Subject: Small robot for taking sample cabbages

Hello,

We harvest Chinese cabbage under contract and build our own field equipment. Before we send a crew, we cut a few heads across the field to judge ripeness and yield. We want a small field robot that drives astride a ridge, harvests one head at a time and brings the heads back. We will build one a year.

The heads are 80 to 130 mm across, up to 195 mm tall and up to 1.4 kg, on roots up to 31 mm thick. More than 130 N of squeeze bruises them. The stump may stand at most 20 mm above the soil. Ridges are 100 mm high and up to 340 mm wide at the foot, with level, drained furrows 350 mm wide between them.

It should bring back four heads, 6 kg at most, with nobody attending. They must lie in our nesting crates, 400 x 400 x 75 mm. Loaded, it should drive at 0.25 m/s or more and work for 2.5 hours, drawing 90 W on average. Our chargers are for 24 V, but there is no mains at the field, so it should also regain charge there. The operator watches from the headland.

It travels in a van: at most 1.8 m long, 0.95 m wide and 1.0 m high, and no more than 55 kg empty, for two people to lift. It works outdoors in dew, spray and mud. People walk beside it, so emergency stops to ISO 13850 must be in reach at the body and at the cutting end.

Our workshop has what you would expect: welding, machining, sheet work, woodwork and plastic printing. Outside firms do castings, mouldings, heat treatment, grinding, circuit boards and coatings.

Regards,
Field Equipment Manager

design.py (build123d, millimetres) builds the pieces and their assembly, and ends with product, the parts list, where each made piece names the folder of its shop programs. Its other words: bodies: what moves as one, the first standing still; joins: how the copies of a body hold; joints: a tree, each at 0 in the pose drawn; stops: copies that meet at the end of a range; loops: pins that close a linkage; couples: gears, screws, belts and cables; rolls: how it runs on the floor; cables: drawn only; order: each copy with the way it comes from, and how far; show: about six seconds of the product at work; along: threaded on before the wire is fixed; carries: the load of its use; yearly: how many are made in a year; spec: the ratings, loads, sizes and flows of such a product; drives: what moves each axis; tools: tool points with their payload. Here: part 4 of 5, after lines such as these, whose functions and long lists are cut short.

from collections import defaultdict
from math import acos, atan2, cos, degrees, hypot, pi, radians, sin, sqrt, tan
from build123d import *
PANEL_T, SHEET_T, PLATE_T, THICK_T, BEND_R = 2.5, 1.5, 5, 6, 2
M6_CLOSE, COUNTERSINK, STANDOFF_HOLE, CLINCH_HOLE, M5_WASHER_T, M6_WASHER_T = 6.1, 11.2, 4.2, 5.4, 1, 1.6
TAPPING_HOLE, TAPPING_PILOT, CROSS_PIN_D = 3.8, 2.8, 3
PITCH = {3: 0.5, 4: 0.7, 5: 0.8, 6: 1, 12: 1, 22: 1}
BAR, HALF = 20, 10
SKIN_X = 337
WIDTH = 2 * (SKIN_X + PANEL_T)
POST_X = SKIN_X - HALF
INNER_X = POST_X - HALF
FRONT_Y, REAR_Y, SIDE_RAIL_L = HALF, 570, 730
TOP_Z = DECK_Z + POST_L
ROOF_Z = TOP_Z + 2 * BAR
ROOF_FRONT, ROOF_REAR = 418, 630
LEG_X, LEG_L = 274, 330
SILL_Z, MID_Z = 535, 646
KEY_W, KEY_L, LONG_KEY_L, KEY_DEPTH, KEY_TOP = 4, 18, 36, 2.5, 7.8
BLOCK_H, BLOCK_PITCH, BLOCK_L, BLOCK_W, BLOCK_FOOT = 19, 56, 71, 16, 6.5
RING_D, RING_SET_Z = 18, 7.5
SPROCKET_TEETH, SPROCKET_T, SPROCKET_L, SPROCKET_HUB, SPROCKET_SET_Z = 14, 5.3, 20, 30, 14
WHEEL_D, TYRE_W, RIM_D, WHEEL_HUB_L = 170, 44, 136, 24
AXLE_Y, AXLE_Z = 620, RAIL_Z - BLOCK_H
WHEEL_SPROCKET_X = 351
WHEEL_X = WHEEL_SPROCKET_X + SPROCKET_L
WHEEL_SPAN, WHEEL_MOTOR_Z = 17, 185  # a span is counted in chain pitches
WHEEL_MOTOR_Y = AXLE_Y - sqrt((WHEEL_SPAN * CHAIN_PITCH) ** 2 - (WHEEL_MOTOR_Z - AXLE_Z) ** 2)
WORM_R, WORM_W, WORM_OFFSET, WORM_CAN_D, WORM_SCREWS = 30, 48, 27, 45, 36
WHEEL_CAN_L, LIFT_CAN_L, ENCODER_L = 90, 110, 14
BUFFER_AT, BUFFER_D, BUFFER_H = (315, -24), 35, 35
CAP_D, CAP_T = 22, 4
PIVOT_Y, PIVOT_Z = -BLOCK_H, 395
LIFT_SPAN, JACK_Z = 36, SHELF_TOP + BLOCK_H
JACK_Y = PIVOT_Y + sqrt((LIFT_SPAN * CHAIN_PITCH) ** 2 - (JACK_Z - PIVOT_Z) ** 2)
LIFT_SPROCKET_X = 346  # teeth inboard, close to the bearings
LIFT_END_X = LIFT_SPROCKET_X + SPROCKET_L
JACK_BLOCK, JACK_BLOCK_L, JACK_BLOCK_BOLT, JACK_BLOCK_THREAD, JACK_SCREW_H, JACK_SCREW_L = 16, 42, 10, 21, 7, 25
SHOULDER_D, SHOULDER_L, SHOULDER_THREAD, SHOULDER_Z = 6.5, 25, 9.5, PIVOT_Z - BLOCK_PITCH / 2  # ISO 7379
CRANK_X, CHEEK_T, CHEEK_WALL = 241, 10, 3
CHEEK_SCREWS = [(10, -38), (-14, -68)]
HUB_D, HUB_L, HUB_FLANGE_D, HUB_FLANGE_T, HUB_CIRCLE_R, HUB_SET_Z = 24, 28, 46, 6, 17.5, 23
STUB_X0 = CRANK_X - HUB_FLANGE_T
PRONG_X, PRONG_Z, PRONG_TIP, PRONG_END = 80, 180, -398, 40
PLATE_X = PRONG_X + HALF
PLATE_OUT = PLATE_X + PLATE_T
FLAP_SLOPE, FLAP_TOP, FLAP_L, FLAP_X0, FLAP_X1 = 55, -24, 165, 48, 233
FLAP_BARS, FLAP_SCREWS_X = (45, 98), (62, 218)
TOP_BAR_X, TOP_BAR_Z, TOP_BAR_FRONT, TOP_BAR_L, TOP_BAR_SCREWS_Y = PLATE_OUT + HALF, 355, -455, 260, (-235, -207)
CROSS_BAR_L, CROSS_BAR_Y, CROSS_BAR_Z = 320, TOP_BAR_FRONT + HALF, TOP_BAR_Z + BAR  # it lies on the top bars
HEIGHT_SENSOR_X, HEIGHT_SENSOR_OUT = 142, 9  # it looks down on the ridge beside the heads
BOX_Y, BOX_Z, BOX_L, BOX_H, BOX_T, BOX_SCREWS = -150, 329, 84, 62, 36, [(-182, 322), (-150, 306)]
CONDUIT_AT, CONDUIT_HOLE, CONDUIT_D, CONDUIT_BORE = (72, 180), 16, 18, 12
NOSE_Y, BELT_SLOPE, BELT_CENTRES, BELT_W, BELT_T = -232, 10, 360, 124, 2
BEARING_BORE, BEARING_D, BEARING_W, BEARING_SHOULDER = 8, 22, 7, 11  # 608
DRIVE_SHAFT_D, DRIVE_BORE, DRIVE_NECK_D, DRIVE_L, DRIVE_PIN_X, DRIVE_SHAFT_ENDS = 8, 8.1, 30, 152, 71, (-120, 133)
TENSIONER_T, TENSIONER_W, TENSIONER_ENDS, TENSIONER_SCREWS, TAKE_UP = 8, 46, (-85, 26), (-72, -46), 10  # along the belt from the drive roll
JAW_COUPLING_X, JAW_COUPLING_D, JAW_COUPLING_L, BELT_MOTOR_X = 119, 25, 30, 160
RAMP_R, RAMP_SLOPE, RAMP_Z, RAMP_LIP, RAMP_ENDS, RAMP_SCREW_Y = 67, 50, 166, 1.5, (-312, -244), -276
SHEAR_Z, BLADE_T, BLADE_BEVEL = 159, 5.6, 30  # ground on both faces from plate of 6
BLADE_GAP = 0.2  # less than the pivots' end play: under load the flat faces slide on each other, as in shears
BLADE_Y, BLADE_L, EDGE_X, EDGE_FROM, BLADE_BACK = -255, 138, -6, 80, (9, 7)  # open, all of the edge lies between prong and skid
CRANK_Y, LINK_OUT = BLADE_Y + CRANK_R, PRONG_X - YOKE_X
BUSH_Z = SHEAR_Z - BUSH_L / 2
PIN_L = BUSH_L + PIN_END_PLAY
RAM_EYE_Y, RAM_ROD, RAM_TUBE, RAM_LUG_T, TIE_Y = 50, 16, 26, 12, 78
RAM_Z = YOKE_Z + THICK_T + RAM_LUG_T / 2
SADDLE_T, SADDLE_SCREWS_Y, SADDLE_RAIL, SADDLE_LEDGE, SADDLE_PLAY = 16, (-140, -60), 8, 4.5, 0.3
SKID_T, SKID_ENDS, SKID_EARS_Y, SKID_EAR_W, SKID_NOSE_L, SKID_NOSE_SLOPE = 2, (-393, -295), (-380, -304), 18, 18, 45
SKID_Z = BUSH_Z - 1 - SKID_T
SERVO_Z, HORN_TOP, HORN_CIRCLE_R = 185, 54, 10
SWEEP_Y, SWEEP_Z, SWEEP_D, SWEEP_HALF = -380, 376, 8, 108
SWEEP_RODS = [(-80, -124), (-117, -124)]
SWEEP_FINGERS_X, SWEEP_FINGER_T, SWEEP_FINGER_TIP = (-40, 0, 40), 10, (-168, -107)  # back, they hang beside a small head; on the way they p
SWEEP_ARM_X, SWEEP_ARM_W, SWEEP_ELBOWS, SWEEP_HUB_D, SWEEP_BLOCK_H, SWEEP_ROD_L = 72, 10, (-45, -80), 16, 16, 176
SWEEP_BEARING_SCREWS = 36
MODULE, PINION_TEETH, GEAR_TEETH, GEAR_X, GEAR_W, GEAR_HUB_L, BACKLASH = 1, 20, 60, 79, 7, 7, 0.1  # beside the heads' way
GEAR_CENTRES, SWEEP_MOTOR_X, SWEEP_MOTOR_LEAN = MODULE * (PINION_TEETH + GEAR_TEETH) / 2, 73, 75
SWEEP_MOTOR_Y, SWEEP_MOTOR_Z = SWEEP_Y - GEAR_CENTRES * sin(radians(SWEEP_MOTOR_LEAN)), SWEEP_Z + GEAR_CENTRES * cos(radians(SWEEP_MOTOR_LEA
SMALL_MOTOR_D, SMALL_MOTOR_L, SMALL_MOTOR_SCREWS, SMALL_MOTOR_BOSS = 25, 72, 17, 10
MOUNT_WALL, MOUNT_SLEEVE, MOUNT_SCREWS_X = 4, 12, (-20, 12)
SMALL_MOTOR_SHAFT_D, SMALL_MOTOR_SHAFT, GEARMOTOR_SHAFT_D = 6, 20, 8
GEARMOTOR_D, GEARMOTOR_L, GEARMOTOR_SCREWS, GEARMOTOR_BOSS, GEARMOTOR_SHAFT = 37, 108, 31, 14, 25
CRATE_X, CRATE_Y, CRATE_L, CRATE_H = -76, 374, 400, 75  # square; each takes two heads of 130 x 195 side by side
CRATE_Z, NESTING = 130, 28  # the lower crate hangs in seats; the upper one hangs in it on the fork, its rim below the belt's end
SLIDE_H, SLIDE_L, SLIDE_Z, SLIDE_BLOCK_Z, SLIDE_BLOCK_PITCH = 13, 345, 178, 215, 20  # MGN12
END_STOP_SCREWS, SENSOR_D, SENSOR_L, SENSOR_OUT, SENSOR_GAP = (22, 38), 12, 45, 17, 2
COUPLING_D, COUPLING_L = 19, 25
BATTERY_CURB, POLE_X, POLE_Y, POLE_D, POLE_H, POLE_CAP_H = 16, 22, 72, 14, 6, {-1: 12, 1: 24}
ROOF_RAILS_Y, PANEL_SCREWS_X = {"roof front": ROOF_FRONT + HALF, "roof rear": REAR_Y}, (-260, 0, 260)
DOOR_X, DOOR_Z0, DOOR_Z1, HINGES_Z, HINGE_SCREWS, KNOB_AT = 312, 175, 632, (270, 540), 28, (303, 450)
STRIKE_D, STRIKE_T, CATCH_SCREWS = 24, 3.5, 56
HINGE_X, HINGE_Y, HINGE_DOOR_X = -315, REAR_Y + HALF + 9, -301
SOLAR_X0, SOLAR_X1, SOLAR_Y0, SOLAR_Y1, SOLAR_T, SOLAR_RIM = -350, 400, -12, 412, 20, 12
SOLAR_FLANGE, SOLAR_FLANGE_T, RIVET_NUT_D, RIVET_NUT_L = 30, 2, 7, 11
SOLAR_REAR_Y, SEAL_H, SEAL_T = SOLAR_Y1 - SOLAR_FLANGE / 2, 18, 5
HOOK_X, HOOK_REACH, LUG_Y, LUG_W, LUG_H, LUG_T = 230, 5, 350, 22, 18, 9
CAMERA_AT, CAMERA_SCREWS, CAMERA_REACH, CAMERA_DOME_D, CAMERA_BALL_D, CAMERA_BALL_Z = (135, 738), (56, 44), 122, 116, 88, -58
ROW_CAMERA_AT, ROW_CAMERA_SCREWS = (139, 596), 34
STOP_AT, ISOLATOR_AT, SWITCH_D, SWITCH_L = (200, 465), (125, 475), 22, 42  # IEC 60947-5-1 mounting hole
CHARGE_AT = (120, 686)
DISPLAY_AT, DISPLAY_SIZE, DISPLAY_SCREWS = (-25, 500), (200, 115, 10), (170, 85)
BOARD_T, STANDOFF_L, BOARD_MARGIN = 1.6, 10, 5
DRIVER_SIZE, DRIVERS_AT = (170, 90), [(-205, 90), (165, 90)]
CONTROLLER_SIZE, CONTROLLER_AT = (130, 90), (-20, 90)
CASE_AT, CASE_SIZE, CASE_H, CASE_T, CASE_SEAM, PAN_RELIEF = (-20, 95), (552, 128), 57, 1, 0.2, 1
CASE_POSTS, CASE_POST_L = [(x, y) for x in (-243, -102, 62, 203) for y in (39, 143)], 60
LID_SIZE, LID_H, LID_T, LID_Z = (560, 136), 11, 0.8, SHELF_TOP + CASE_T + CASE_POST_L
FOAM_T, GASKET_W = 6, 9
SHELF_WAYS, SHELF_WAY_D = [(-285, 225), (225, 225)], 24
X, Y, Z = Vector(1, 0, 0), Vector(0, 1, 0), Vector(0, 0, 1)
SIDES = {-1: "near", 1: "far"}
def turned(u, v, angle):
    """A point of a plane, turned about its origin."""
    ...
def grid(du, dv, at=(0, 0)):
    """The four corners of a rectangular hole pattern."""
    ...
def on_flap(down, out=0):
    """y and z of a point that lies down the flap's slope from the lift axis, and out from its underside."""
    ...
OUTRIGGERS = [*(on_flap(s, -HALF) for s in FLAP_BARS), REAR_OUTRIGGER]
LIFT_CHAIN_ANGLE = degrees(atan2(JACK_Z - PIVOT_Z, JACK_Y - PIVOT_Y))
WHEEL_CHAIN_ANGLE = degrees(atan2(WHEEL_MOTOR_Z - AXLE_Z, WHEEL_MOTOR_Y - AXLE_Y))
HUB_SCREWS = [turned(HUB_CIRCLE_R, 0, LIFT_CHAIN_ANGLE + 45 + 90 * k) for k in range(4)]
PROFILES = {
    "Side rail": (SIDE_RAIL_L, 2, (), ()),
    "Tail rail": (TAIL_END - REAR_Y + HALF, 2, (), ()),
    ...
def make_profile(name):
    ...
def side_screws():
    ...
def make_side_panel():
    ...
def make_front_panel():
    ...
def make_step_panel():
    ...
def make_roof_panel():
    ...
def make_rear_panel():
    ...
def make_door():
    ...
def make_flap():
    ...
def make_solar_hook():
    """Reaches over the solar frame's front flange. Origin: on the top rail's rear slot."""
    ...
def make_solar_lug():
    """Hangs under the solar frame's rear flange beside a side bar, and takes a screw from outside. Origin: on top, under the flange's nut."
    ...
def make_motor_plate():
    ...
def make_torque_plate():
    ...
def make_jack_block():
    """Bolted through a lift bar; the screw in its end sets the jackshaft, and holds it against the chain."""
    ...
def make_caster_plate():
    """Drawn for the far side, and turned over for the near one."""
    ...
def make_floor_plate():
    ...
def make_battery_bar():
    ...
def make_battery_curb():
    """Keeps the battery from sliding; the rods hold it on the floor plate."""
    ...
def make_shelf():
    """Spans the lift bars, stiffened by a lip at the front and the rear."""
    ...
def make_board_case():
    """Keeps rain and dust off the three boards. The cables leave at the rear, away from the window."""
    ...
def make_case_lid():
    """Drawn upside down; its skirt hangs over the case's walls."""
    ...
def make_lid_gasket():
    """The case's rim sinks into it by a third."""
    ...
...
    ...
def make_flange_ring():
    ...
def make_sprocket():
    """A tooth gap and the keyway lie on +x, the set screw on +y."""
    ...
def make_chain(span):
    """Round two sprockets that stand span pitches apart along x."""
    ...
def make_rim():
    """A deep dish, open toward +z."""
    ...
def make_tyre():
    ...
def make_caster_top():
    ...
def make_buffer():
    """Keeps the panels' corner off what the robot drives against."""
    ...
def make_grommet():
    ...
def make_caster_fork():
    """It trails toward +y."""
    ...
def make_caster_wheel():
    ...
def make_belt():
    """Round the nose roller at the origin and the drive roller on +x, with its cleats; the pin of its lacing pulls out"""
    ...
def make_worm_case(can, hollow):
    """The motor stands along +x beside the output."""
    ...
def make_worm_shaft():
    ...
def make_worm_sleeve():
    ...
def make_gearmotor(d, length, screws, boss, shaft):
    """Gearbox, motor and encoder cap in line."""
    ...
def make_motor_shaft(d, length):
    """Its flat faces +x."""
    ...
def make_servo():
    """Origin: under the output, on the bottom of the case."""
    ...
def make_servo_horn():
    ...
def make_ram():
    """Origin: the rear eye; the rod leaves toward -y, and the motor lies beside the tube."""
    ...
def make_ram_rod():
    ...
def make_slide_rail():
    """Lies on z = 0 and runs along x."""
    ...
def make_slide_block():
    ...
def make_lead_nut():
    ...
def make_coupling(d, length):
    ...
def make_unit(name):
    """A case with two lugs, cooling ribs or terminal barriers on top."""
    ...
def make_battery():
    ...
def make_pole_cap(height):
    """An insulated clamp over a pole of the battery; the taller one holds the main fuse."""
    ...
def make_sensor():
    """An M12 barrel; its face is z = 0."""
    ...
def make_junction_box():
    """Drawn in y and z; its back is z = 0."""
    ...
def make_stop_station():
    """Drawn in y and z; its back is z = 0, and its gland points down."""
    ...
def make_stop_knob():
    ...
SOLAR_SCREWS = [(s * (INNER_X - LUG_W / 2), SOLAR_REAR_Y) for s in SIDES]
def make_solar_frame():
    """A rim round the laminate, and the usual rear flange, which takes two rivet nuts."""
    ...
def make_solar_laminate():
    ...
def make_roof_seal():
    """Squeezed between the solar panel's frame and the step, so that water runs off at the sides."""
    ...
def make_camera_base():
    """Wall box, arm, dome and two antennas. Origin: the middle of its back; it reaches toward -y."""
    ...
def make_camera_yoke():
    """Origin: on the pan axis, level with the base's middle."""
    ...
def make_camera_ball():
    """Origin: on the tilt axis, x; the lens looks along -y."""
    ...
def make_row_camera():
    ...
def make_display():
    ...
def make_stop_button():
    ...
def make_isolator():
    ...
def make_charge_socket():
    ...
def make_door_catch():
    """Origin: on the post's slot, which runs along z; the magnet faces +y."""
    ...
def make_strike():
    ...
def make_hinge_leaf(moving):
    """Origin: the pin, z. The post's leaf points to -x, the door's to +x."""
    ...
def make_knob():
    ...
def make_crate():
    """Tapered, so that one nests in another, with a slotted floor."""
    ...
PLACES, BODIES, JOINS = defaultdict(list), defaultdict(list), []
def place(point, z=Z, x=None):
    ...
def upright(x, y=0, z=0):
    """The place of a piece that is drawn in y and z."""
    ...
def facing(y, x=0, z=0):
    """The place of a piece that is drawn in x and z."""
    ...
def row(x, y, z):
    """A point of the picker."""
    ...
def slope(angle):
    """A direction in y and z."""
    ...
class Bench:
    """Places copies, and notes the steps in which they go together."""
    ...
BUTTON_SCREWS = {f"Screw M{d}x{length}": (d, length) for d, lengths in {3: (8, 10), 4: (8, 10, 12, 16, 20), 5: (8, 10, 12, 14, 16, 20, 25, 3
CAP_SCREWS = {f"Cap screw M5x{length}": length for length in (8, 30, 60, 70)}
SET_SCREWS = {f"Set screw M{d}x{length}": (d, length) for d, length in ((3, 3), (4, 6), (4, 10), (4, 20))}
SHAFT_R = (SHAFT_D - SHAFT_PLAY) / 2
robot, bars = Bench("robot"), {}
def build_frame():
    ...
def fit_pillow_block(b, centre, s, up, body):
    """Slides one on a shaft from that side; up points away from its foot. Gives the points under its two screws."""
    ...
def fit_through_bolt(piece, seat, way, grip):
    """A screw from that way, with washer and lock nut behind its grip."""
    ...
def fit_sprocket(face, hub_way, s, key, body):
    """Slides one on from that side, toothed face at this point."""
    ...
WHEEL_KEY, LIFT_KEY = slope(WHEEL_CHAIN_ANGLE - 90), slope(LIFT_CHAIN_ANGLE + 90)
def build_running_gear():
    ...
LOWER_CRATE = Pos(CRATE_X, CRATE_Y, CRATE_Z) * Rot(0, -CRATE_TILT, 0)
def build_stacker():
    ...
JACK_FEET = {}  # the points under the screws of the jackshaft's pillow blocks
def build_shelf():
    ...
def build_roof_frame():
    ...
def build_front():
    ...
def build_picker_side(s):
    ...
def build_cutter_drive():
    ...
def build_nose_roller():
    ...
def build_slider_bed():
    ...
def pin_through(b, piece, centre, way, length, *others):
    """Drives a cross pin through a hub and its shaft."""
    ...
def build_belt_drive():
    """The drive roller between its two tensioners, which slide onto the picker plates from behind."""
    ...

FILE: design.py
def build_blades(b):
    for s, side in SIDES.items():
        blade, link = Bench(f"{side} blade with bushes", f"{side} blade"), f"{side} link"
        at = place(row(s * PRONG_X, BLADE_Y, SHEAR_Z + s * BLADE_GAP / 2), Z * s, X * s)
        name = blade.fit("Blade", at)
        JOINS.extend([bush, name, "press"] for bush in blade.put([blade.copy("Blade bush", at * Pos(*q)) for q in ((0, 0), CRANK_PIN)], Z * -s, 20))
        crank, spacer = row(s * PRONG_X, CRANK_Y, BUSH_Z), row(s * PRONG_X, BLADE_Y, BUSH_Z + PIN_L)
        blade.fit("Pivot pin", Pos(crank), Z, 20, link)
        b.fit("Blade spacer", Pos(spacer), -Z)
        b.take(blade, X * s)
        b.fit("Pivot pin", place(spacer, -Z), -Z)
        b.screws("Washer M6", [row(s * PRONG_X, BLADE_Y, PRONG_Z + HALF)], Z)
        b.screws("Pivot screw, thread lock", [row(s * PRONG_X, BLADE_Y, PRONG_Z + HALF + M6_WASHER_T)], Z)
        b.screws("Link screw, thread lock", [crank - Z * PLATE_T], -Z, link)
    b.fit("Skid", Pos(row(0, 0, SKID_Z)), -Z)
    b.fit("Ramp", Pos(row(0, 0, 0)), -Y, 160)
    for s in SIDES:
        b.screws("Washer M5", [row(s * (PLATE_X + SKID_T), y, PRONG_Z) for y in SKID_EARS_Y], X * s)
        b.bolt("Screw M5x8", bars["prong", s], [row(s * PLATE_X, y, PRONG_Z) for y in SKID_EARS_Y], X * s, SKID_T + M5_WASHER_T)
        b.bolt("Screw M5x10", bars["prong", s], [row(s * PRONG_X, RAMP_SCREW_Y, PRONG_Z + HALF)], Z, PLATE_T)


HEIGHT_SENSOR = row(HEIGHT_SENSOR_X, CROSS_BAR_Y, CROSS_BAR_Z - HALF - HEIGHT_SENSOR_OUT)


def build_sweeper(b):
    rake, axis, top = Bench("sweeper", "sweeper"), row(0, SWEEP_Y, SWEEP_Z), TOP_BAR_Z + HALF
    rods, arm = [axis + Vector(0, *q) for q in SWEEP_RODS], SWEEP_ARM_X + THICK_T
    shaft = rake.fit("Sweeper shaft", place(axis, X, Y))
    rake.put([rake.copy("Sweeper rod", place(q + X * SWEEP_ROD_L / 2, X)) for q in rods], -Z)
    for x in SWEEP_FINGERS_X:  # each between nuts on both rods
        rake.put([rake.copy("Nut M4", place(q + X * (x - SWEEP_FINGER_T / 2), -X)) for q in rods], X, 160)
        rake.fit("Sweeper finger", upright(*(axis + X * (x - SWEEP_FINGER_T / 2))), X, 160)
        rake.put([rake.copy("Nut M4", place(q + X * (x + SWEEP_FINGER_T / 2), X)) for q in rods], X, 160)
    for (s, side), x in zip(SIDES.items(), SWEEP_PINS):
        rake.put([rake.copy("Nut M4", place(q + X * s * SWEEP_ARM_X, X * -s)) for q in rods], X * s)
        pin_through(rake, "Hub pin", axis + X * x, Y, SWEEP_HUB_D, shaft, rake.fit("Sweeper arm", upright(*(axis + X * (x - THICK_T / 2))), X * s))
        rake.fit("Sweeper shoe", upright(*((rods[0] + rods[1]) / 2 + X * (arm if s > 0 else -arm - THICK_T))), X * s)
        rake.screws("Nut M4", [q + X * s * (arm + THICK_T) for q in rods], X * s)
    pin_through(rake, "Hub pin", axis + X * SWEEP_PINS[-1], Y, SWEEP_HUB_D, shaft, rake.fit("Sweeper gear", upright(*(axis + X * GEAR_X)), X))
    for s in SIDES:
        rake.fit("Sweeper bearing", place(axis + X * s * TOP_BAR_X, X * s, Y * s), X * s, body="picker")
    b.take(rake, Z, 160)
    for s in SIDES:
        b.bolt("Screw M5x10", bars["top bar", s], [row(s * TOP_BAR_X, SWEEP_Y + k * SWEEP_BEARING_SCREWS / 2, top) for k in SIDES], Z, PLATE_T)
    bar = b.profile("Cross bar", row(-CROSS_BAR_L / 2, CROSS_BAR_Y, CROSS_BAR_Z), X, Z, Z)
    for s in SIDES:
        b.bolt("Screw M5x25", bars["top bar", s], [row(s * TOP_BAR_X, CROSS_BAR_Y, top)], Z, BAR)
    b.fit("Height sensor", Pos(HEIGHT_SENSOR), Z)
    for s in SIDES:
        b.screws("Thin nut M12", [row(HEIGHT_SENSOR_X, CROSS_BAR_Y, CROSS_BAR_Z + s * HALF)], Z * s)

    tooth = slope(90 + (SWEEP_MOTOR_LEAN * (1 + GEAR_TEETH / PINION_TEETH) + 180 + 180 / PINION_TEETH) % (360 / PINION_TEETH))  # meets a gap of the gear
    drive, face, hub = Bench("sweeper drive", "picker"), row(SWEEP_MOTOR_X, SWEEP_MOTOR_Y, SWEEP_MOTOR_Z), row(GEAR_X, SWEEP_MOTOR_Y, SWEEP_MOTOR_Z)
    drive.fit("Motor mount", upright(*face))
    drive.unit([("Sweeper motor", place(face, X, Z), None), ("Sweeper motor shaft", place(face, X, tooth), "sweeper pinion")], -X)
    drive.screws("Screw M3x8", [face + X * MOUNT_WALL + Z * s * SMALL_MOTOR_SCREWS / 2 for s in SIDES], X)
    drive.fit("Sweeper pinion", place(hub, X, tooth), X, body="sweeper pinion")
    drive.set_screw("Set screw M4x6", hub + X * (GEAR_W + GEAR_HUB_L / 2), tooth, SMALL_MOTOR_SHAFT_D / 2 - 0.5, "sweeper pinion")
    b.take(drive, -X)
    b.bolt("Screw M5x10", bar, [row(SWEEP_MOTOR_X + x, CROSS_BAR_Y, top + BAR) for x in MOUNT_SCREWS_X], Z, PLATE_T)


def tie_picker_side(b, s):
    """The screws from one side into what lies between the picker plates."""
    b.screws("Screw M5x35", [row(s * PLATE_OUT, NOSE_Y, PRONG_Z)], X * s)
    b.screws("Screw M5x16", [row(s * PLATE_OUT, TIE_Y, RAM_Z)], X * s)
    b.screws("Screw M4x10", [row(s * PLATE_OUT, y, z) for y, z in BED_HOLES], X * s)
    b.bolt("Screw M5x25", bars["prong", s], [row(s * PRONG_X, y, PRONG_Z - HALF) for y in SADDLE_SCREWS_Y], -Z, BAR)


def build_picker():
    b = Bench("picker", "picker")
    b.take(build_picker_side(1))
    for between in (build_cutter_drive(), build_nose_roller(), build_slider_bed()):
        b.take(between, -X, 200)
    b.fit("Conduit", place(row(0, *CONDUIT_AT), X), -X)
    tie_picker_side(b, 1)
    b.take(build_picker_side(-1), -X, 120)
    tie_picker_side(b, -1)
    b.take(build_belt_drive(), slope(BELT_SLOPE), 90)
    b.steps.append({"put": [b.copy("Belt", place(row(0, NOSE_Y, PRONG_Z), X, slope(BELT_SLOPE)))], "in_place": "wound"})  # drawn in open and laced
    for s in SIDES:
        seats = [row(s * (PLATE_OUT + TENSIONER_T), y, z) for y, z in TENSIONER_TAPS]
        b.screws("Washer M5", seats, X * s)
        b.screws("Screw M5x14", [q + X * s * M5_WASHER_T for q in seats], X * s)
    build_blades(b)
    build_sweeper(b)
    feet = {}
    for s, side in SIDES.items():
        out, axis = X * s, Vector(0, PIVOT_Y, PIVOT_Z)
        crank, stub = Bench(f"{side} crank plate with hub", "picker"), place(axis + out * STUB_X0, out, LIFT_KEY)
        crank.fit("Crank plate", upright(s * CRANK_X - PLATE_T * (s < 0), PIVOT_Y, PIVOT_Z))
        crank.fit("Hub", stub, -out)
        crank.screws("Screw M4x10", [axis + Vector(s * (CRANK_X + PLATE_T), *q) for q in HUB_SCREWS], out)
        b.take(crank, out)
        b.screws("Screw M5x16", [(s * (CRANK_X + PLATE_T), y, z) for y, z in OUTRIGGERS], out)
        shaft = Bench(f"{side} stub shaft with key", "picker")
        shaft.fit("Stub shaft", stub)
        shaft.fit("Key", stub * Pos(0, 0, HUB_L / 2), LIFT_KEY, 20)
        b.take(shaft, out)
        b.set_screw("Set screw M4x6", axis + out * (STUB_X0 + HUB_SET_Z), out.cross(LIFT_KEY), SHAFT_R)
        if s < 0:
            b.fit("Near cheek", upright(-CRANK_X - PLATE_T - CHEEK_T, PIVOT_Y, PIVOT_Z), out, 140)
            b.screws("Cheek screw", [axis + Vector(-CRANK_X, *q) for q in CHEEK_SCREWS], X)
        for key, x in (("leg", LEG_X), ("front", POST_X)):
            feet[key, s] = fit_pillow_block(b, axis + out * x, s, -Y, "picker")
    face = slope(FLAP_SLOPE + 90)
    b.fit("Flap", place((0, PIVOT_Y, PIVOT_Z), face, X))
    b.detour(face * 35, Z * 200)
    for k, down in enumerate(FLAP_BARS):
        b.bolt("Screw M5x8", bars["outrigger", 1, k], [(x, *on_flap(down)) for x in FLAP_SCREWS_X], face, PANEL_T)
    robot.take(b, -Y, 250)
    for (key, s), (lower, upper) in feet.items():
        if key == "front":  # next to the sprocket, a fitted screw takes the chain's pull along the post
            fit_through_bolt("Shoulder screw", lower - Y * BLOCK_FOOT, -Y, BLOCK_FOOT + BAR)
        robot.bolt("Screw M5x12", bars[key, s], [upper] if key == "front" else [lower, upper], -Y, BLOCK_FOOT)


CHAINS = {}  # name of the drive: driven sprocket, driving sprocket, chain


def build_sides():
    b = robot
    for s, side in SIDES.items():
        out = X * s
        b.fit("Side panel", upright(s * SKIN_X - PANEL_T * (s < 0)), out)
        for key, points in side_screws().items():
            b.screws("Washer M5", [(s * WIDTH / 2, y, z) for y, z in points], out)
            b.bolt("Cap screw M5x8", bars[key, s], [(s * SKIN_X, y, z) for y, z in points], out, PANEL_T + M5_WASHER_T)
        lift = []
        for body, y, z in (("picker", PIVOT_Y, PIVOT_Z), ("jackshaft", JACK_Y, JACK_Z)):
            b.fit("Key", place((s * (LIFT_END_X - SPROCKET_KEY), y, z), X, LIFT_KEY), LIFT_KEY, 20, body)
            lift.append(fit_sprocket((s * LIFT_SPROCKET_X, y, z), out, s, LIFT_KEY, body))
        wheel = [fit_sprocket((s * WHEEL_SPROCKET_X, y, z), out, s, WHEEL_KEY, body) for body, y, z in ((f"{side} wheel", AXLE_Y, AXLE_Z), (f"{side} wheel motor", WHEEL_MOTOR_Y, WHEEL_MOTOR_Z))]
        for name, pair, start, angle in (("Lift", lift, (s * (LIFT_SPROCKET_X + SPROCKET_T / 2), PIVOT_Y, PIVOT_Z), LIFT_CHAIN_ANGLE), ("Wheel", wheel, (s * (WHEEL_SPROCKET_X + SPROCKET_T / 2), AXLE_Y, AXLE_Z), WHEEL_CHAIN_ANGLE)):
            CHAINS[name, s] = (*pair, b.copy(f"{name} chain", place(start, X, slope(angle))))
            b.steps.append({"put": [CHAINS[name, s][2]], "in_place": "wound"})  # laid on open and closed by its joining link
        # The jack screw sets the lift chain to 12 mm of play at mid-span; then these are tightened through the side bar.
        past_bar = Z * 85, -out * 40, Z * 200
        b.screws("Washer M5", [q + Z * BLOCK_FOOT for q in JACK_FEET[s]], Z)
        b.detour(*past_bar)
        b.bolt("Screw M5x14", bars["mid", s], [q - Z * SHEET_T for q in JACK_FEET[s]], Z, SHEET_T + BLOCK_FOOT + M5_WASHER_T)
        b.detour(*past_bar)
        hub, body = Vector(s * WHEEL_X, AXLE_Y, AXLE_Z), f"{side} wheel"
        b.unit([(piece, place(hub, out, WHEEL_KEY), body) for piece in ("Rim", "Tyre")], out)
        b.screws("Wheel cap", [hub + out * WHEEL_HUB_L], out, body)
        b.screws("Wheel screw, thread lock", [hub + out * (WHEEL_HUB_L + CAP_T)], out, body)


def build_covers():
    b, top, back = robot, ROOF_Z + PANEL_T, REAR_Y + HALF
    lid = Bench("lid with gasket")
    JOINS.append([lid.fit("Case lid", place((2 * CASE_AT[0], 0, LID_Z + LID_T), -Z, -X)), lid.fit("Lid gasket", Pos(*CASE_AT, LID_Z - FOAM_T), -Z), "glue"])
    b.take(lid, Z, 120)
    b.screws("Screw M4x8", [(u, v, LID_Z + LID_T) for u, v in CASE_POSTS], Z)
    hooks = [(s * HOOK_X, BAR, TOP_Z - HALF) for s in SIDES]
    b.put([b.copy("Solar hook", Pos(q)) for q in hooks], Y, 20)
    b.bolt("Screw M5x10", bars["front top"], hooks, Y, PLATE_T)
    step = b.fit("Step panel", facing(ROOF_FRONT), -Y)
    b.bolt("Screw M5x8", bars["roof front"], [(x, ROOF_FRONT, ROOF_Z - HALF) for x in PANEL_SCREWS_X], -Y, PANEL_T)
    JOINS.append([b.fit("Roof seal", Pos(0, ROOF_FRONT - PANEL_T, TOP_Z + SOLAR_T), -Y), step, "glue"])
    solar = Bench("solar panel with nuts")
    frame, _ = solar.unit([(piece, Pos(0, 0, TOP_Z), None) for piece in ("Solar frame", "Solar laminate")])
    JOINS.extend([nut, frame, "crimp"] for nut in solar.put([solar.copy("Rivet nut", Pos(u, v, TOP_Z)) for u, v in SOLAR_SCREWS], -Z, 20))
    for s, (u, v) in zip(SIDES, SOLAR_SCREWS):
        lug = Bench(f"{SIDES[s]} solar lug with insert")
        JOINS.append([lug.fit("Solar lug", Pos(u, v, TOP_Z)), *lug.screws("Insert M5", [(s * INNER_X, LUG_Y, TOP_Z - HALF)], X * s), "press"])  # knurled and melted in
        solar.take(lug, -Z)
        solar.screws("Screw M5x16", [(u, v, TOP_Z - LUG_T)], -Z)
    # The panel is laid on, pushed back under its hooks, and held by two screws from outside: it is the lid over the electrics and the chains' jacks.
    b.take(solar)
    b.detour(-Y * (HOOK_REACH + 0.5), Z * 100)
    for s in SIDES:
        b.screws("Washer M5", [(s * WIDTH / 2, LUG_Y, TOP_Z - HALF)], X * s)
        b.screws("Cap screw M5x30", [(s * (WIDTH / 2 + M5_WASHER_T), LUG_Y, TOP_Z - HALF)], X * s)
    rear = Bench("rear panel with socket")
    rear.fit("Rear panel", facing(back + PANEL_T))
    rear.fit("Charge socket", place((CHARGE_AT[0], back + PANEL_T, CHARGE_AT[1]), Y), Y)
    rear.screws("Switch nut", [(CHARGE_AT[0], back, CHARGE_AT[1])], -Y)
    b.take(rear, Y)
    for key, z in (("rear mid", MID_Z), ("roof rear", ROOF_Z - HALF)):
        b.bolt("Screw M5x8", bars[key], [(x, back, z) for x in PANEL_SCREWS_X[::2]], Y, PANEL_T)
    roof = Bench("roof with switches")
    roof.fit("Roof panel", Pos(0, 0, ROOF_Z))
    roof.put([roof.copy(piece, Pos(*at, top)) for piece, at in (("Stop button", STOP_AT), ("Isolator", ISOLATOR_AT), ("Display", DISPLAY_AT))], Z)
    roof.screws("Switch nut", [(*at, ROOF_Z) for at in (STOP_AT, ISOLATOR_AT)], -Z)
    roof.screws("Screw M4x8", [(u, v, ROOF_Z) for u, v in grid(*DISPLAY_SCREWS, DISPLAY_AT)], -Z)
    b.take(roof, Z)
    for key, y in ROOF_RAILS_Y.items():
        b.bolt("Screw M5x8", bars[key], [(x, y, ROOF_Z) for x in PANEL_SCREWS_X[::2]], Z, PANEL_T)

    crate = b.copy("Crate", LOWER_CRATE * Pos(0, 0, NESTING), "fork")
    JOINS.extend([crate, arm, "rests"] for arm in ("Fork arm-1", "Fork arm-2"))
    b.steps.append({"put": [crate], "path": [[0, 0, CRATE_H + 10], [0, 600, 0]]})
    b.fit("Door catch", Pos(INNER_X, REAR_Y, KNOB_AT[1]), Y)
    b.bolt("Screw M5x8", bars["rear", 1], [(INNER_X, REAR_Y, KNOB_AT[1] + s * CATCH_SCREWS / 2) for s in SIDES], -X, 3)
    door = Bench("door with hinges", "door")
    door.fit("Door", facing(back + PANEL_T))
    for z in HINGES_Z:
        door.unit([("Post leaf", Pos(HINGE_X, HINGE_Y, z), "frame"), ("Door leaf", Pos(HINGE_X, HINGE_Y, z), None)], Y)
    heights = [z + s * HINGE_SCREWS / 2 for z in HINGES_Z for s in SIDES]
    door.screws("Screw M5x14", [(HINGE_DOOR_X, back + PANEL_T + 3, z) for z in heights], Y)
    door.screws("Washer M5", [(HINGE_DOOR_X, back, z) for z in heights], -Y)
    door.screws("Lock nut M5", [(HINGE_DOOR_X, back - M5_WASHER_T, z) for z in heights], -Y)
    door.fit("Knob", place((KNOB_AT[0], back + PANEL_T, KNOB_AT[1]), Y), Y)
    door.screws("Door strike", [(KNOB_AT[0], back, KNOB_AT[1])], -Y)
    door.screws("Countersunk screw M5x12", [(KNOB_AT[0], back - STRIKE_T, KNOB_AT[1])], -Y)
    b.take(door, Y, 200)
    b.bolt("Screw M5x8", bars["rear", -1], [(-POST_X, back, z) for z in heights], Y, 3)


for stage in (build_frame, build_running_gear, build_stacker, build_shelf, build_roof_frame, build_front, build_picker, build_sides, build_covers):
    stage()


def copies(piece, shape):
    return [at * shape for at in PLACES[piece]]


if __name__ == "__main__":
    assembly = Compound(children=[
        *copies("Side rail", make_profile("Side rail")),  # Side rail
        *copies("Tail rail", make_profile("Tail rail")),  # Tail rail
        *copies("Roof rail", make_profile("Roof rail")),  # Roof rail
        *copies("Front beam", make_profile("Front beam")),  # Front beam
        *copies("Lift bar", make_profile("Lift bar")),  # Lift bar
        *copies("Post", make_profile("Post")),  # Post
        *copies("Front post", make_profile("Front post")),  # Front post
        *copies("Cross rail", make_profile("Cross rail")),  # Cross rail
        *copies("Sleeper", make_profile("Sleeper")),  # Sleeper
        *copies("Side bar", make_profile("Side bar")),  # Side bar
        *copies("Window post", make_profile("Window post")),  # Window post
        *copies("Leg rail", make_profile("Leg rail")),  # Leg rail
        *copies("Leg", make_profile("Leg")),  # Leg
        *copies("Column", make_profile("Column")),  # Column
        *copies("Prong", make_profile("Prong")),  # Prong
        *copies("Prong tie", make_profile("Prong tie")),  # Prong tie
        *copies("Guide bar", make_profile("Guide bar")),  # Guide bar
        *copies("Top bar", make_profile("Top bar")),  # Top bar
        *copies("Cross bar", make_profile("Cross bar")),  # Cross bar
        *copies("Near outrigger", make_profile("Near outrigger")),  # Near outrigger
        *copies("Far outrigger", make_profile("Far outrigger")),  # Far outrigger
        *copies("Side panel", make_side_panel()),  # Side panel
        *copies("Front panel", make_front_panel()),  # Front panel
        *copies("Step panel", make_step_panel()),  # Step panel
        *copies("Roof panel", make_roof_panel()),  # Roof panel
        *copies("Rear panel", make_rear_panel()),  # Rear panel
        *copies("Door", make_door()),  # Door
        *copies("Flap", make_flap()),  # Flap
        *copies("Solar hook", make_solar_hook()),  # Solar hook
        *copies("Solar lug", make_solar_lug()),  # Solar lug
        *copies("Motor plate", make_motor_plate()),  # Motor plate
        *copies("Torque plate", make_torque_plate()),  # Torque plate
        *copies("Jack block", make_jack_block()),  # Jack block
        *copies("Caster plate", make_caster_plate()),  # Caster plate
        *copies("Floor plate", make_floor_plate()),  # Floor plate
        *copies("Battery bar", make_battery_bar()),  # Battery bar
        *copies("Battery curb", make_battery_curb()),  # Battery curb
        *copies("Near tensioner", make_tensioner(-1)),  # Near tensioner
        *copies("Far tensioner", make_tensioner(1)),  # Far tensioner
        *copies("Slider bed", make_slider_bed()),  # Slider bed
        *copies("Shelf", make_shelf()),  # Shelf
        *copies("Board case", make_board_case()),  # Board case
        *copies("Case lid", make_case_lid()),  # Case lid
        *copies("Lid gasket", make_lid_gasket()),  # Lid gasket
        *copies("Cable seal", make_cable_seal()),  # Cable seal
        *copies("Fork plate", make_fork_plate()),  # Fork plate
        *copies("Fork arm", make_fork_arm()),  # Fork arm
        *copies("Near crate seat", make_crate_seat(-1)),  # Near crate seat
        *copies("Far crate seat", make_crate_seat(1)),  # Far crate seat
        *copies("End stop", make_end_stop()),  # End stop
        *copies("Nut block", make_nut_block()),  # Nut block
        *copies("Hub", make_hub()),  # Hub
        *copies("Wheel cap", make_wheel_cap()),  # Wheel cap
        *copies("Blade spacer", make_blade_spacer()),  # Blade spacer
        *copies("Loom clamp", make_loom_clamp()),  # Loom clamp
        *copies("Loom stand", make_loom_stand()),  # Loom stand
        *copies("Conduit", make_conduit()),  # Conduit
        *copies("Ramp", make_ramp()),  # Ramp
        *copies("Nose roller", make_nose_roller()),  # Nose roller
        *copies("Drive roller", make_drive_roller()),  # Drive roller
        *copies("Nose axle", make_nose_axle()),  # Nose axle
        *copies("Nose collar", make_nose_collar()),  # Nose collar
        *copies("Drive shaft", make_pinned_shaft("Drive shaft")),  # Drive shaft
        *copies("Blade", make_blade()),  # Blade
        *copies("Skid", make_skid()),  # Skid
        *copies("Blade bush", make_blade_bush()),  # Blade bush
        *copies("Yoke bush", make_yoke_bush()),  # Yoke bush
        *copies("Pivot pin", make_pivot_pin()),  # Pivot pin
        *copies("Yoke", make_yoke()),  # Yoke
        *copies("Link", make_link()),  # Link
        *copies("Clevis", make_clevis()),  # Clevis
        *copies("Saddle", make_saddle()),  # Saddle
        *copies("Jaw pad", make_jaw_pad()),  # Jaw pad
        *copies("Sweeper shaft", make_pinned_shaft("Sweeper shaft")),  # Sweeper shaft
        *copies("Sweeper arm", make_sweeper_arm()),  # Sweeper arm
        *copies("Sweeper shoe", make_sweeper_shoe()),  # Sweeper shoe
        *copies("Sweeper finger", make_sweeper_finger()),  # Sweeper finger
        *copies("Motor mount", make_motor_mount()),  # Motor mount
        *copies("Axle", make_shaft("Axle")),  # Axle
        *copies("Stub shaft", make_shaft("Stub shaft")),  # Stub shaft
        *copies("Jackshaft", make_shaft("Jackshaft")),  # Jackshaft
        *copies("Near cheek", make_cheek()),  # Near cheek
        *copies("Crank plate", make_crank_plate()),  # Crank plate
        *copies("Near picker plate", make_picker_plate(-1)),  # Near picker plate
        *copies("Far picker plate", make_picker_plate(1)),  # Far picker plate
        *copies("Near jaw", make_jaw(-1)),  # Near jaw
        *copies("Far jaw", make_jaw(1)),  # Far jaw
        *copies("Sweeper bearing", make_sweeper_bearing()),  # Sweeper bearing
        *copies("Servo cradle", make_cradle()),  # Servo cradle
        *copies("Sweeper gear", make_gear(GEAR_TEETH, SWEEP_D, pinned=True)),  # Sweeper gear
        *copies("Sweeper pinion", make_gear(PINION_TEETH, SMALL_MOTOR_SHAFT_D, pinned=False)),  # Sweeper pinion
        *copies("Controller board", make_board(CONTROLLER_SIZE)),  # Controller board
        *copies("Driver board", make_board(DRIVER_SIZE)),  # Driver board
        *copies("Key", make_key(KEY_L)),  # Key
        *copies("Long key", make_key(LONG_KEY_L)),  # Long key
        *copies("Pillow block", make_pillow_block()),  # Pillow block
        *copies("Pillow ring", make_pillow_ring()),  # Pillow ring
        *copies("Flange bearing", make_flange_bearing()),  # Flange bearing
        *copies("Flange ring", make_flange_ring()),  # Flange ring
        *copies("Sprocket", make_sprocket()),  # Sprocket

        *copies("Rim", make_rim()),  # Rim
        *copies("Tyre", make_tyre()),  # Tyre
        *copies("Caster top", make_caster_top()),  # Caster top
        *copies("Buffer", make_buffer()),  # Buffer
        *copies("Grommet", make_grommet()),  # Grommet
        *copies("Caster fork", make_caster_fork()),  # Caster fork
        *copies("Caster wheel", make_caster_wheel()),  # Caster wheel
        *copies("Belt", make_belt()),  # Belt
        *copies("Servo horn", make_servo_horn()),  # Servo horn
        *copies("Slide rail", make_slide_rail()),  # Slide rail
        *copies("Slide block", make_slide_block()),  # Slide block
        *copies("Lead nut", make_lead_nut()),  # Lead nut
        *copies("Coupling", make_coupling(COUPLING_D, COUPLING_L)),  # Coupling
        *copies("Jaw coupling", make_coupling(JAW_COUPLING_D, JAW_COUPLING_L)),  # Jaw coupling
        *copies("Battery", make_battery()),  # Battery
        *copies("Pole cap", make_pole_cap(POLE_CAP_H[-1])),  # Pole cap
        *copies("Pole fuse", make_pole_cap(POLE_CAP_H[1])),  # Pole fuse
        *copies("End switch", make_sensor()),  # End switch
        *copies("Height sensor", make_sensor()),  # Height sensor
        *copies("Junction box", make_junction_box()),  # Junction box
        *copies("Solar frame", make_solar_frame()),  # Solar frame
        *copies("Solar laminate", make_solar_laminate()),  # Solar laminate
        *copies("Roof seal", make_roof_seal()),  # Roof seal
        *copies("Camera base", make_camera_base()),  # Camera base
        *copies("Camera yoke", make_camera_yoke()),  # Camera yoke
        *copies("Camera ball", make_camera_ball()),  # Camera ball
        *copies("Row camera", make_row_camera()),  # Row camera
        *copies("Display", make_display()),  # Display
        *copies("Stop button", make_stop_button()),  # Stop button
        *copies("Stop station", make_stop_station()),  # Stop station
        *copies("Stop knob", make_stop_knob()),  # Stop knob
        *copies("Isolator", make_isolator()),  # Isolator
        *copies("Charge socket", make_charge_socket()),  # Charge socket
        *copies("Door catch", make_door_catch()),  # Door catch
        *copies("Door strike", make_strike()),  # Door strike
        *copies("Knob", make_knob()),  # Knob
        *copies("Crate", make_crate()),  # Crate
        *copies("Lift chain", make_chain(LIFT_SPAN)),  # Lift chain
        *copies("Wheel chain", make_chain(WHEEL_SPAN)),  # Wheel chain
        *copies("Wheel motor", make_worm_case(WHEEL_CAN_L, hollow=False)),  # Wheel motor
        *copies("Wheel motor shaft", make_worm_shaft()),  # Wheel motor shaft
        *copies("Lift motor", make_worm_case(LIFT_CAN_L, hollow=True)),  # Lift motor
        *copies("Lift motor sleeve", make_worm_sleeve()),  # Lift motor sleeve
        *copies("Belt motor", make_gearmotor(GEARMOTOR_D, GEARMOTOR_L, GEARMOTOR_SCREWS, GEARMOTOR_BOSS, GEARMOTOR_SHAFT_D)),  # Belt motor
        *copies("Belt motor shaft", make_motor_shaft(GEARMOTOR_SHAFT_D, GEARMOTOR_SHAFT)),  # Belt motor shaft
        *copies("Stacker motor", make_gearmotor(GEARMOTOR_D, GEARMOTOR_L, GEARMOTOR_SCREWS, GEARMOTOR_BOSS, GEARMOTOR_SHAFT_D)),  # Stacker motor
        *copies("Stacker motor shaft", make_motor_shaft(GEARMOTOR_SHAFT_D, GEARMOTOR_SHAFT)),  # Stacker motor shaft
        *copies("Sweeper motor", make_gearmotor(SMALL_MOTOR_D, SMALL_MOTOR_L, SMALL_MOTOR_SCREWS, SMALL_MOTOR_BOSS, SMALL_MOTOR_SHAFT_D)),  # Sweeper motor
        *copies("Sweeper motor shaft", make_motor_shaft(SMALL_MOTOR_SHAFT_D, SMALL_MOTOR_SHAFT)),  # Sweeper motor shaft
        *copies("Jaw servo", make_servo()),  # Jaw servo
        *copies("Blade actuator", make_ram()),  # Blade actuator
        *copies("Actuator rod", make_ram_rod()),  # Actuator rod
        *copies("Lead screw", make_threaded_rod(8, 460)),  # Lead screw
        *copies("Post leaf", make_hinge_leaf(moving=False)),  # Post leaf
        *copies("Door leaf", make_hinge_leaf(moving=True)),  # Door leaf
        *copies("Corner bracket", make_bracket()),  # Corner bracket
        *copies("Bearing outer", make_ring(12.6, BEARING_D, 0, BEARING_W)),  # Bearing outer
        *copies("Bearing inner", make_ring(BEARING_BORE, 12.5, 0, BEARING_W)),  # Bearing inner
        *copies("Vision computer", make_unit("Vision computer")),  # Vision computer
        *copies("Converter 12 V", make_unit("Converter 12 V")),  # Converter 12 V
        *copies("Converter 7 V", make_unit("Converter 7 V")),  # Converter 7 V
        *copies("Charge controller", make_unit("Charge controller")),  # Charge controller
        *copies("Terminal block", make_unit("Terminal block")),  # Terminal block
        *copies("Contactor", make_unit("Contactor")),  # Contactor
        *copies("Precharge relay", make_unit("Precharge relay")),  # Precharge relay
        *copies("Fuse holder", make_unit("Fuse holder")),  # Fuse holder
        *copies("Servo fuse", make_unit("Servo fuse")),  # Servo fuse
        *copies("Screw M3x8", make_button_screw(3, 8)),  # Screw M3x8
        *copies("Screw M3x10", make_button_screw(3, 10)),  # Screw M3x10
        *copies("Screw M4x8", make_button_screw(4, 8)),  # Screw M4x8
        *copies("Screw M4x10", make_button_screw(4, 10)),  # Screw M4x10
        *copies("Screw M4x12", make_button_screw(4, 12)),  # Screw M4x12
        *copies("Screw M4x16", make_button_screw(4, 16)),  # Screw M4x16
        *copies("Screw M4x20", make_button_screw(4, 20)),  # Screw M4x20
        *copies("Screw M5x8", make_button_screw(5, 8)),  # Screw M5x8
        *copies("Screw M5x10", make_button_screw(5, 10)),  # Screw M5x10
        *copies("Screw M5x12", make_button_screw(5, 12)),  # Screw M5x12
        *copies("Screw M5x14", make_button_screw(5, 14)),  # Screw M5x14
        *copies("Screw M5x16", make_button_screw(5, 16)),  # Screw M5x16
        *copies("Screw M5x20", make_button_screw(5, 20)),  # Screw M5x20
        *copies("Screw M5x25", make_button_screw(5, 25)),  # Screw M5x25
        *copies("Screw M5x30", make_button_screw(5, 30)),  # Screw M5x30
        *copies("Screw M5x35", make_button_screw(5, 35)),  # Screw M5x35
        *copies("Screw M6x12", make_button_screw(6, 12)),  # Screw M6x12
        *copies("Screw M6x30", make_button_screw(6, 30)),  # Screw M6x30
        *copies("Screw M6x40", make_button_screw(6, 40)),  # Screw M6x40
        *copies("Set screw M3x3", make_threaded_rod(3, 3)),  # Set screw M3x3
        *copies("Set screw M4x6", make_threaded_rod(4, 6)),  # Set screw M4x6
        *copies("Set screw M4x10", make_threaded_rod(4, 10)),  # Set screw M4x10
        *copies("Set screw M4x20", make_threaded_rod(4, 20)),  # Set screw M4x20
        *copies("Countersunk screw M5x12", make_countersunk_screw(12)),  # Countersunk screw M5x12
        *copies("Countersunk screw M5x30", make_countersunk_screw(30)),  # Countersunk screw M5x30
        *copies("Cap screw M5x8", make_cap_screw(5, 8)),  # Cap screw M5x8
        *copies("Cap screw M5x30", make_cap_screw(5, 30)),  # Cap screw M5x30
        *copies("Cap screw M5x60", make_cap_screw(5, 60)),  # Cap screw M5x60
        *copies("Cap screw M5x70", make_cap_screw(5, 70)),  # Cap screw M5x70
        *copies("Shoulder screw", make_shoulder_screw()),  # Shoulder screw
        *copies("Jack screw", make_jack_screw()),  # Jack screw
        *copies("Rail screw", make_cap_screw(3, 8)),  # Rail screw
        *copies("Servo screw", make_tapping_screw()),  # Servo screw
        *copies("Cheek screw", make_tapping_screw()),  # Cheek screw
        *copies("Hub pin", make_cross_pin(SWEEP_HUB_D)),  # Hub pin
        *copies("Roller pin", make_cross_pin(DRIVE_NECK_D)),  # Roller pin
        *copies("Slot nut M5", make_slot_nut(5)),  # Slot nut M5
        *copies("Slot nut M3", make_slot_nut(3)),  # Slot nut M3
        *copies("Lock nut M4", make_lock_nut(4)),  # Lock nut M4
        *copies("Lock nut M5", make_lock_nut(5)),  # Lock nut M5
        *copies("Lock nut M6", make_lock_nut(6)),  # Lock nut M6
        *copies("Nut M4", make_plain_nut(4, 7, 3.2)),  # Nut M4
        *copies("Switch nut", make_plain_nut(SWITCH_D, 27, 5)),  # Switch nut
        *copies("Nut M5", make_plain_nut(5, 8, 4.7)),  # Nut M5
        *copies("Nut M6", make_plain_nut(6, 10, 5.2)),  # Nut M6
        *copies("Lid post", make_plain_nut(4, 7, CASE_POST_L)),  # Lid post
        *copies("Thin nut M12", make_plain_nut(SENSOR_D, 18, 6)),  # Thin nut M12
        *copies("Rivet nut", make_ring(5, RIVET_NUT_D, 0, RIVET_NUT_L)),  # Rivet nut
        *copies("Clinch nut M4", make_clinch_nut()),  # Clinch nut M4
        *copies("Washer M6", make_ring(6.4, 12, 0, M6_WASHER_T)),  # Washer M6
        *copies("Pivot screw, thread lock", make_button_screw(6, 40)),  # Pivot screw, thread lock
        *copies("Link screw, thread lock", make_button_screw(6, 12)),  # Link screw, thread lock
        *copies("Washer M5", make_ring(5.3, 10, 0, M5_WASHER_T)),  # Washer M5
        *copies("Wheel screw, thread lock", make_button_screw(5, 16)),  # Wheel screw, thread lock
        *copies("Nut block screw, thread lock", make_button_screw(4, 12)),  # Nut block screw, thread lock
        *copies("Insert M4", make_ring(4, 5, -6, 0)),  # Insert M4
        *copies("Insert M5", make_ring(5, 6, -8, 0)),  # Insert M5
        *copies("Standoff", make_ring(3, 4.2, 0, STANDOFF_L)),  # Standoff
        *copies("Battery rod", make_threaded_rod(5, 190)),  # Battery rod
        *copies("Sweeper rod", make_threaded_rod(4, SWEEP_ROD_L)),  # Sweeper rod
    ])


# ---------------------------------------------------------------- product
def made(material, finish, *names):
    return {name: {"folder": name.lower().replace(" ", "_"), "material": material, "finish": finish} for name in names}


def bought(name, finish, material, grams, *threads):
    return {"bought": name, "finish": finish, "material": material, "grams": grams, **({"threads": list(threads)} if threads else {})}


def thread(d, start, way, length, male=False):
    return {"male": male, "d": d, "pitch": PITCH[d], "from": Vector(start), "to": Vector(start) + way * length}


def hinge(name, on, at, axis, span=None, moves=None, **more):
    return {"name": name, "type": "hinge", "on": on, "moves": moves or name, "at": Vector(at), "axis": axis, **({"range": span} if span else {}), **more}


def drive(joint, fixed, moving, rated, peak, speed, **more):
    return {"joint": joint, "by": [fixed, moving], "rated": rated, "peak": peak, "speed": speed, **more}


MAROON, CREAM, BLACK, BLUE, WHITE, RED = "#5a3236 plastic", "#d6d0b4 plastic", "black plastic", "#1f5f9c paint", "white plastic", "#c8202a plastic"
ALUMINIUM, STEEL = "aluminium 6061-T6", "steel C45"
WHEEL_MOTOR = "worm gear motor 24 V 60 W, 75:1, self-locking, with Hall encoder and suppression capacitors"
LIFT_MOTOR = "double worm gear motor 24 V 40 W, 900:1, self-locking, hollow shaft 12 mm, with absolute encoder and suppression capacitors"
BELT_MOTOR = "planetary gear motor 37 mm, 24 V 20 W, 50:1, ball bearings, with Hall encoder and suppression capacitors"
STACKER_MOTOR = "planetary gear motor 37 mm, 24 V 20 W, 5:1, ball bearings, with Hall encoder and suppression capacitors"
SWEEPER_MOTOR = "planetary gear motor 25 mm, 24 V 7 W, 190:1, with Hall encoder and suppression capacitors"
SERVO = "sealed servo 7.4 V, 6 N m, metal gears 300:1, with settable current limit, potentiometer and disc horn"
RAM = "linear actuator 24 V 1200 N, 12 mm/s, 50 mm stroke, self-locking, with manual override, end switches, potentiometer and rod wiper"
STATION = "emergency stop station, sealed, latching, 1 NC"
CAMERA = "wireless pan and tilt camera 12 V 6 W, stepper motors with home switches"
CASTER = "swivel castor 75 mm with top plate"
WHEEL = "wheel 170 x 44, rubber tyre on aluminium rim, keyed bore 12"
PILLOW, FLANGE = "pillow block bearing KP001, sealed", "flange bearing KFL08, sealed"
SLIDE, LEAD = "profile rail MGN12 with block MGN12H", "lead screw Tr8x2 with flange nut"
SOLAR, DOOR_HINGE = "solar panel 36 V 45 W, framed", "hinge 44 mm for slotted profile"
worm_threads = [thread(5, (u, v, 0), -Z, 10) for u, v in grid(WORM_SCREWS, WORM_SCREWS)]
coupling_threads = lambda d, length: [thread(4, (d / 2, 0, z), -X, d / 2 - 4) for z in (5, length - 5)]
face_threads = lambda pitch: [thread(3, (s * pitch / 2, 0, 0), -Z, 7) for s in SIDES]

pieces = {
    **made("aluminium 6063-T6", "aluminium", *PROFILES),
    **made("acrylic", MAROON, "Side panel", "Front panel", "Step panel", "Roof panel", "Rear panel", "Door", "Flap"),
    **made(ALUMINIUM, "aluminium", "Torque plate", "Caster plate", "Floor plate", "Battery bar", "Jack block", "Near picker plate", "Far picker plate", "Clevis", "Yoke", "Nut block", "Fork plate", "Fork arm", "Sweeper shoe", "Sweeper gear"),
    **made(ALUMINIUM, "black paint", "Motor plate", "Crank plate", "Sweeper arm", "Link"),
    **made("aluminium 5052-H32", "aluminium", "Shelf", "Slider bed"),
    **made("aluminium 5052-H32", "black paint", "Board case", "Case lid"),
    **made("stainless steel 304", "stainless steel", "Skid"),
    **made(STEEL, "zinc steel", "Axle"),
    **made("alloy steel 42CrMo4", "zinc steel", "Stub shaft", "Jackshaft"),
    **made("aluminium 7075-T6", "black paint", "Hub"),
    **made("stainless steel 303", "stainless steel", "Nose axle", "Nose collar", "Drive shaft", "Pivot pin", "Blade spacer", "Wheel cap", "Sweeper shaft", "Sweeper pinion"),
    **made("stainless steel 420", "stainless steel", "Blade"),
    **made("phosphor bronze", "bronze", "Blade bush", "Yoke bush"),
    **made("acetal (POM)", CREAM, "Nose roller", "Drive roller"),
    **made("PA12", CREAM, "Near cheek", "Ramp"),
    **made("PA12", BLACK, "Near jaw", "Far jaw", "Sweeper bearing", "Motor mount", "Saddle", "Near tensioner", "Far tensioner", "Near crate seat", "Far crate seat", "End stop", "Battery curb",
           "Conduit", "Loom stand", "Solar hook", "Solar lug"),
    **made("PA12", "grey plastic", "Servo cradle", "Loom clamp"),
    **made("foam", "black foam", "Jaw pad", "Lid gasket", "Cable seal"),
    **made("rubber", "black rubber", "Sweeper finger"),
    **made("FR4", "black plastic", "Controller board", "Driver board"),
    **{name: {"bought": f"ISO7380 M{d}x{length}"} for name, (d, length) in BUTTON_SCREWS.items()},
    **{name: {"bought": f"ISO4026 M{d}x{length}"} for name, (d, length) in SET_SCREWS.items()},  # those in metal go in with medium thread lock
    **{name: {"bought": f"ISO4762 M5x{length}"} for name, length in CAP_SCREWS.items()},
    **{name: {"bought": standard} for name, standard in {
        "Countersunk screw M5x30": "ISO10642 M5x30", "Jack screw": f"ISO4017 M6x{JACK_SCREW_L}", "Nut M6": "ISO4032 M6",
        "Countersunk screw M5x12": "ISO10642 M5x12", "Rail screw": "ISO4762 M3x8", "Servo screw": "TAPPING 3.5x13", "Cheek screw": "TAPPING 3.5x13",
        "Wheel screw, thread lock": "ISO7380 M5x16", "Nut block screw, thread lock": "ISO7380 M4x12", "Pivot screw, thread lock": "ISO7380 M6x40", "Link screw, thread lock": "ISO7380 M6x12",
        "Nut M5": "ISO4032 M5", "Clinch nut M4": "CLINCH M4", "Washer M6": "ISO7089 M6", "Thin nut M12": "ISO4035 M12x1", "Insert M4": "INSERT M4x6",
        "Hub pin": f"ISO2338 {CROSS_PIN_D}x{SWEEP_HUB_D}", "Roller pin": f"ISO2338 {CROSS_PIN_D}x{DRIVE_NECK_D}", "Lock nut M4": "ISO10511 M4",
        "Lock nut M5": "ISO7040 M5", "Lock nut M6": "ISO7040 M6", "Nut M4": "ISO4032 M4", "Washer M5": "ISO7089 M5", "Insert M5": "INSERT M5x8",
        "Standoff": f"STANDOFF M3x{STANDOFF_L}", "Battery rod": "ROD M5x190", "Sweeper rod": f"ROD M4x{SWEEP_ROD_L}", "Bearing outer": "BEARING 608", "Bearing inner": "BEARING 608"}.items()},
    **{f"Slot nut M{d}": bought(f"slot nut M{d} for slot 6, with spring ball", "zinc steel", "steel", 2, thread(d, (0, 0, -0.5), -Z, 4.6)) for d in (3, 5)},
    "Shoulder screw": bought(f"shoulder screw ISO 7379 {SHOULDER_D} x {SHOULDER_L}, M5", "blackened steel", "steel", 10, thread(5, (0, 0, -SHOULDER_L), -Z, SHOULDER_THREAD, male=True)),
    "Lid post": bought(f"hexagon spacer M4 x {CASE_POST_L}, tapped both ends", "aluminium", "aluminium", 6, thread(4, (0, 0, 0), Z, 12), thread(4, (0, 0, CASE_POST_L), -Z, 12)),
    "Rivet nut": bought("rivet nut M5, flush head", "aluminium", "aluminium", 0.6, thread(5, (0, 0, 0), Z, RIVET_NUT_L)),
    "Corner bracket": bought("corner bracket 2028 for slotted profile, die-cast", "aluminium", "aluminium", 12),
    "Key": bought(f"parallel key DIN 6885 A 4x4x{KEY_L}", "steel", "steel", 2.2),
    "Long key": bought(f"parallel key DIN 6885 A 4x4x{LONG_KEY_L}", "steel", "steel", 4.4),
    "Pillow block": bought(PILLOW, "black paint", "zinc", 52),
    "Pillow ring": bought(PILLOW, "steel", "steel", 16, thread(3, (0, 9, RING_SET_Z), -Y, 3)),
    "Flange bearing": bought(FLANGE, "zinc", "zinc", 22),
    "Flange ring": bought(FLANGE, "steel", "steel", 10, thread(3, (0, 6.5, 12), -Y, 2.5)),
    "Sprocket": bought("sprocket 06B, 14 teeth, bore 12, keyway cut in line with a tooth gap", "blackened steel", "steel", 110, thread(4, (0, SPROCKET_HUB / 2, SPROCKET_SET_Z), -Y, 9)),
    "Lift chain": bought(f"roller chain 06B, {2 * LIFT_SPAN + SPROCKET_TEETH} links", "blackened steel", "steel", 335),
    "Wheel chain": bought(f"roller chain 06B, {2 * WHEEL_SPAN + SPROCKET_TEETH} links", "blackened steel", "steel", 185),
    "Rim": bought(WHEEL, "aluminium", "aluminium", 380),
    "Tyre": bought(WHEEL, "black rubber", "rubber", 330),
    "Buffer": bought(f"rubber buffer {BUFFER_D} x {BUFFER_H}, EPDM, M6", "black rubber", "rubber", 45, thread(6, (0, 0, 0), Z, 9)),
    "Grommet": bought(f"open grommet for a {SHELF_WAY_D} mm hole", "black rubber", "rubber", 2),
    "Caster top": bought(CASTER, "zinc steel", "steel", 85),
    "Caster fork": bought(CASTER, "zinc steel", "steel", 130),
    "Caster wheel": bought(CASTER, "#6e6c62 rubber", "rubber", 95),
    "Belt": bought(f"cleated conveyor belt {BELT_W} mm wide, polyurethane, laced with a pull-out pin", "black rubber", "rubber", 300),
    "Wheel motor": bought(WHEEL_MOTOR, "black paint", "aluminium", 1050, *worm_threads),
    "Wheel motor shaft": bought(WHEEL_MOTOR, "steel", "steel", 130),
    "Lift motor": bought(LIFT_MOTOR, "black paint", "aluminium", 1150, *worm_threads),
    "Lift motor sleeve": bought(LIFT_MOTOR, "steel", "steel", 130),
    "Belt motor": bought(BELT_MOTOR, "black paint", "steel", 400, *face_threads(GEARMOTOR_SCREWS)),
    "Belt motor shaft": bought(BELT_MOTOR, "steel", "steel", 15),
    "Stacker motor": bought(STACKER_MOTOR, "zinc steel", "steel", 370, *face_threads(GEARMOTOR_SCREWS)),
    "Stacker motor shaft": bought(STACKER_MOTOR, "steel", "steel", 15),
    "Sweeper motor": bought(SWEEPER_MOTOR, BLUE, "steel", 130, *face_threads(SMALL_MOTOR_SCREWS)),
    "Sweeper motor shaft": bought(SWEEPER_MOTOR, "steel", "steel", 7),
    "Jaw servo": bought(SERVO, BLUE, "aluminium", 158),
    "Servo horn": bought(SERVO, "aluminium", "aluminium", 9, *(thread(3, (*turned(HORN_CIRCLE_R, 0, 90 * k), HORN_TOP), -Z, 4.5) for k in range(4))),
    "Blade actuator": bought(RAM, "aluminium", "aluminium", 620),
    "Actuator rod": bought(RAM, "stainless steel", "stainless steel", 90),
    "Slide rail": bought(SLIDE, "stainless steel", "stainless steel", 222),
    "Slide block": bought(SLIDE, "stainless steel", "stainless steel", 54, *(thread(3, (u, v, SLIDE_H), -Z, 4) for u, v in grid(SLIDE_BLOCK_PITCH, SLIDE_BLOCK_PITCH))),
    "Lead screw": bought(LEAD, "stainless steel", "stainless steel", 145),
    "Lead nut": bought(LEAD, "brass", "brass", 13),
    "Coupling": bought("beam coupling 8 to 8 mm", "aluminium", "aluminium", 14, *coupling_threads(COUPLING_D, COUPLING_L)),
    "Jaw coupling": bought("jaw coupling 8 to 8 mm, 4 N m", "aluminium", "aluminium", 32, *coupling_threads(JAW_COUPLING_D, JAW_COUPLING_L)),
    "Battery": bought("LiFePO4 battery 24 V 12 Ah with protection board and thermistor", BLACK, "ABS", 2800),
    "Vision computer": bought("vision computer 12 V 15 W in a finned case, with radio link", "dark grey paint", "aluminium", 320),
    "Converter 12 V": bought("DC converter 24 V to 12 V 5 A, potted", "aluminium", "aluminium", 110),
    "Converter 7 V": bought("DC converter 24 V to 7.4 V 10 A, potted", "aluminium", "aluminium", 110),
    "Charge controller": bought("solar charge controller 24 V 5 A for LiFePO4", BLACK, "ABS", 160),
    "Terminal block": bought("terminal block 30 A, 10 ways, with cover", BLACK, "PA6", 90),
    "Contactor": bought("sealed DC contactor 40 A with auxiliary contact, coil 12 V 2 W", BLACK, "PA6", 120),
    "Precharge relay": bought("precharge relay with resistor 22 ohm 10 W, coil 12 V 0.5 W, potted", BLACK, "PA6", 55),
    "Fuse holder": bought("fuse holder with 7.5 A fuse", BLACK, "PA6", 35),
    "Servo fuse": bought("fuse holder with 7.5 A fuse", BLACK, "PA6", 35),
    "Pole fuse": bought("insulated battery terminal clamp with 30 A fuse", RED, "PA6", 35),
    "Pole cap": bought("insulated battery terminal clamp", BLACK, "PA6", 15),
    "Charge socket": bought("charging socket 22 mm with cap, for a 29.2 V 4 A charger", BLACK, "PA6", 25, thread(22, (0, 0, 0), -Z, 16, male=True)),
    "End switch": bought("inductive proximity switch M12, 12 V NPN, 4 mm on all metals", "nickel", "brass", 22, thread(SENSOR_D, (0, 0, 0), Z, SENSOR_L, male=True)),
    "Height sensor": bought("time-of-flight distance sensor M12, sealed, 3.3 V 20 mA, 30 to 600 mm, pulse output", "nickel", "brass", 22, thread(SENSOR_D, (0, 0, 0), Z, SENSOR_L, male=True)),
    "Door catch": bought("magnetic door catch 40 N with reed switch, 1 NO 12 V 1 A", BLACK, "PA6", 35),
    "Door strike": bought(f"steel strike disc {STRIKE_D} mm for a magnetic catch", "zinc steel", "steel", 11),
    "Roof seal": bought(f"self-adhesive sealing strip {SEAL_H} x {SEAL_T}, EPDM sponge", "black rubber", "foam", 10),
    "Junction box": bought("sealed junction box with terminals and cable glands", BLACK, "ABS", 120, *(thread(4, (y - BOX_Y, z - BOX_Z, 0), -Z, 8) for y, z in BOX_SCREWS)),
    "Solar frame": bought(SOLAR, "#dfe3e6 paint", "aluminium", 900),
    "Solar laminate": bought(SOLAR, "#a9b1b8 plastic", "glass", 1900),
    "Camera base": bought(CAMERA, WHITE, "ASA", 260, *(thread(4, (u, 0, v), -Y, 9) for u, v in grid(*CAMERA_SCREWS))),
    "Camera yoke": bought(CAMERA, BLACK, "ASA", 90),
    "Camera ball": bought(CAMERA, BLACK, "ASA", 110),
    "Row camera": bought("USB camera 5 V 1 W, sealed", BLACK, "aluminium", 50, *(thread(3, (s * ROW_CAMERA_SCREWS / 2, 0, 0), Z, 7) for s in SIDES)),
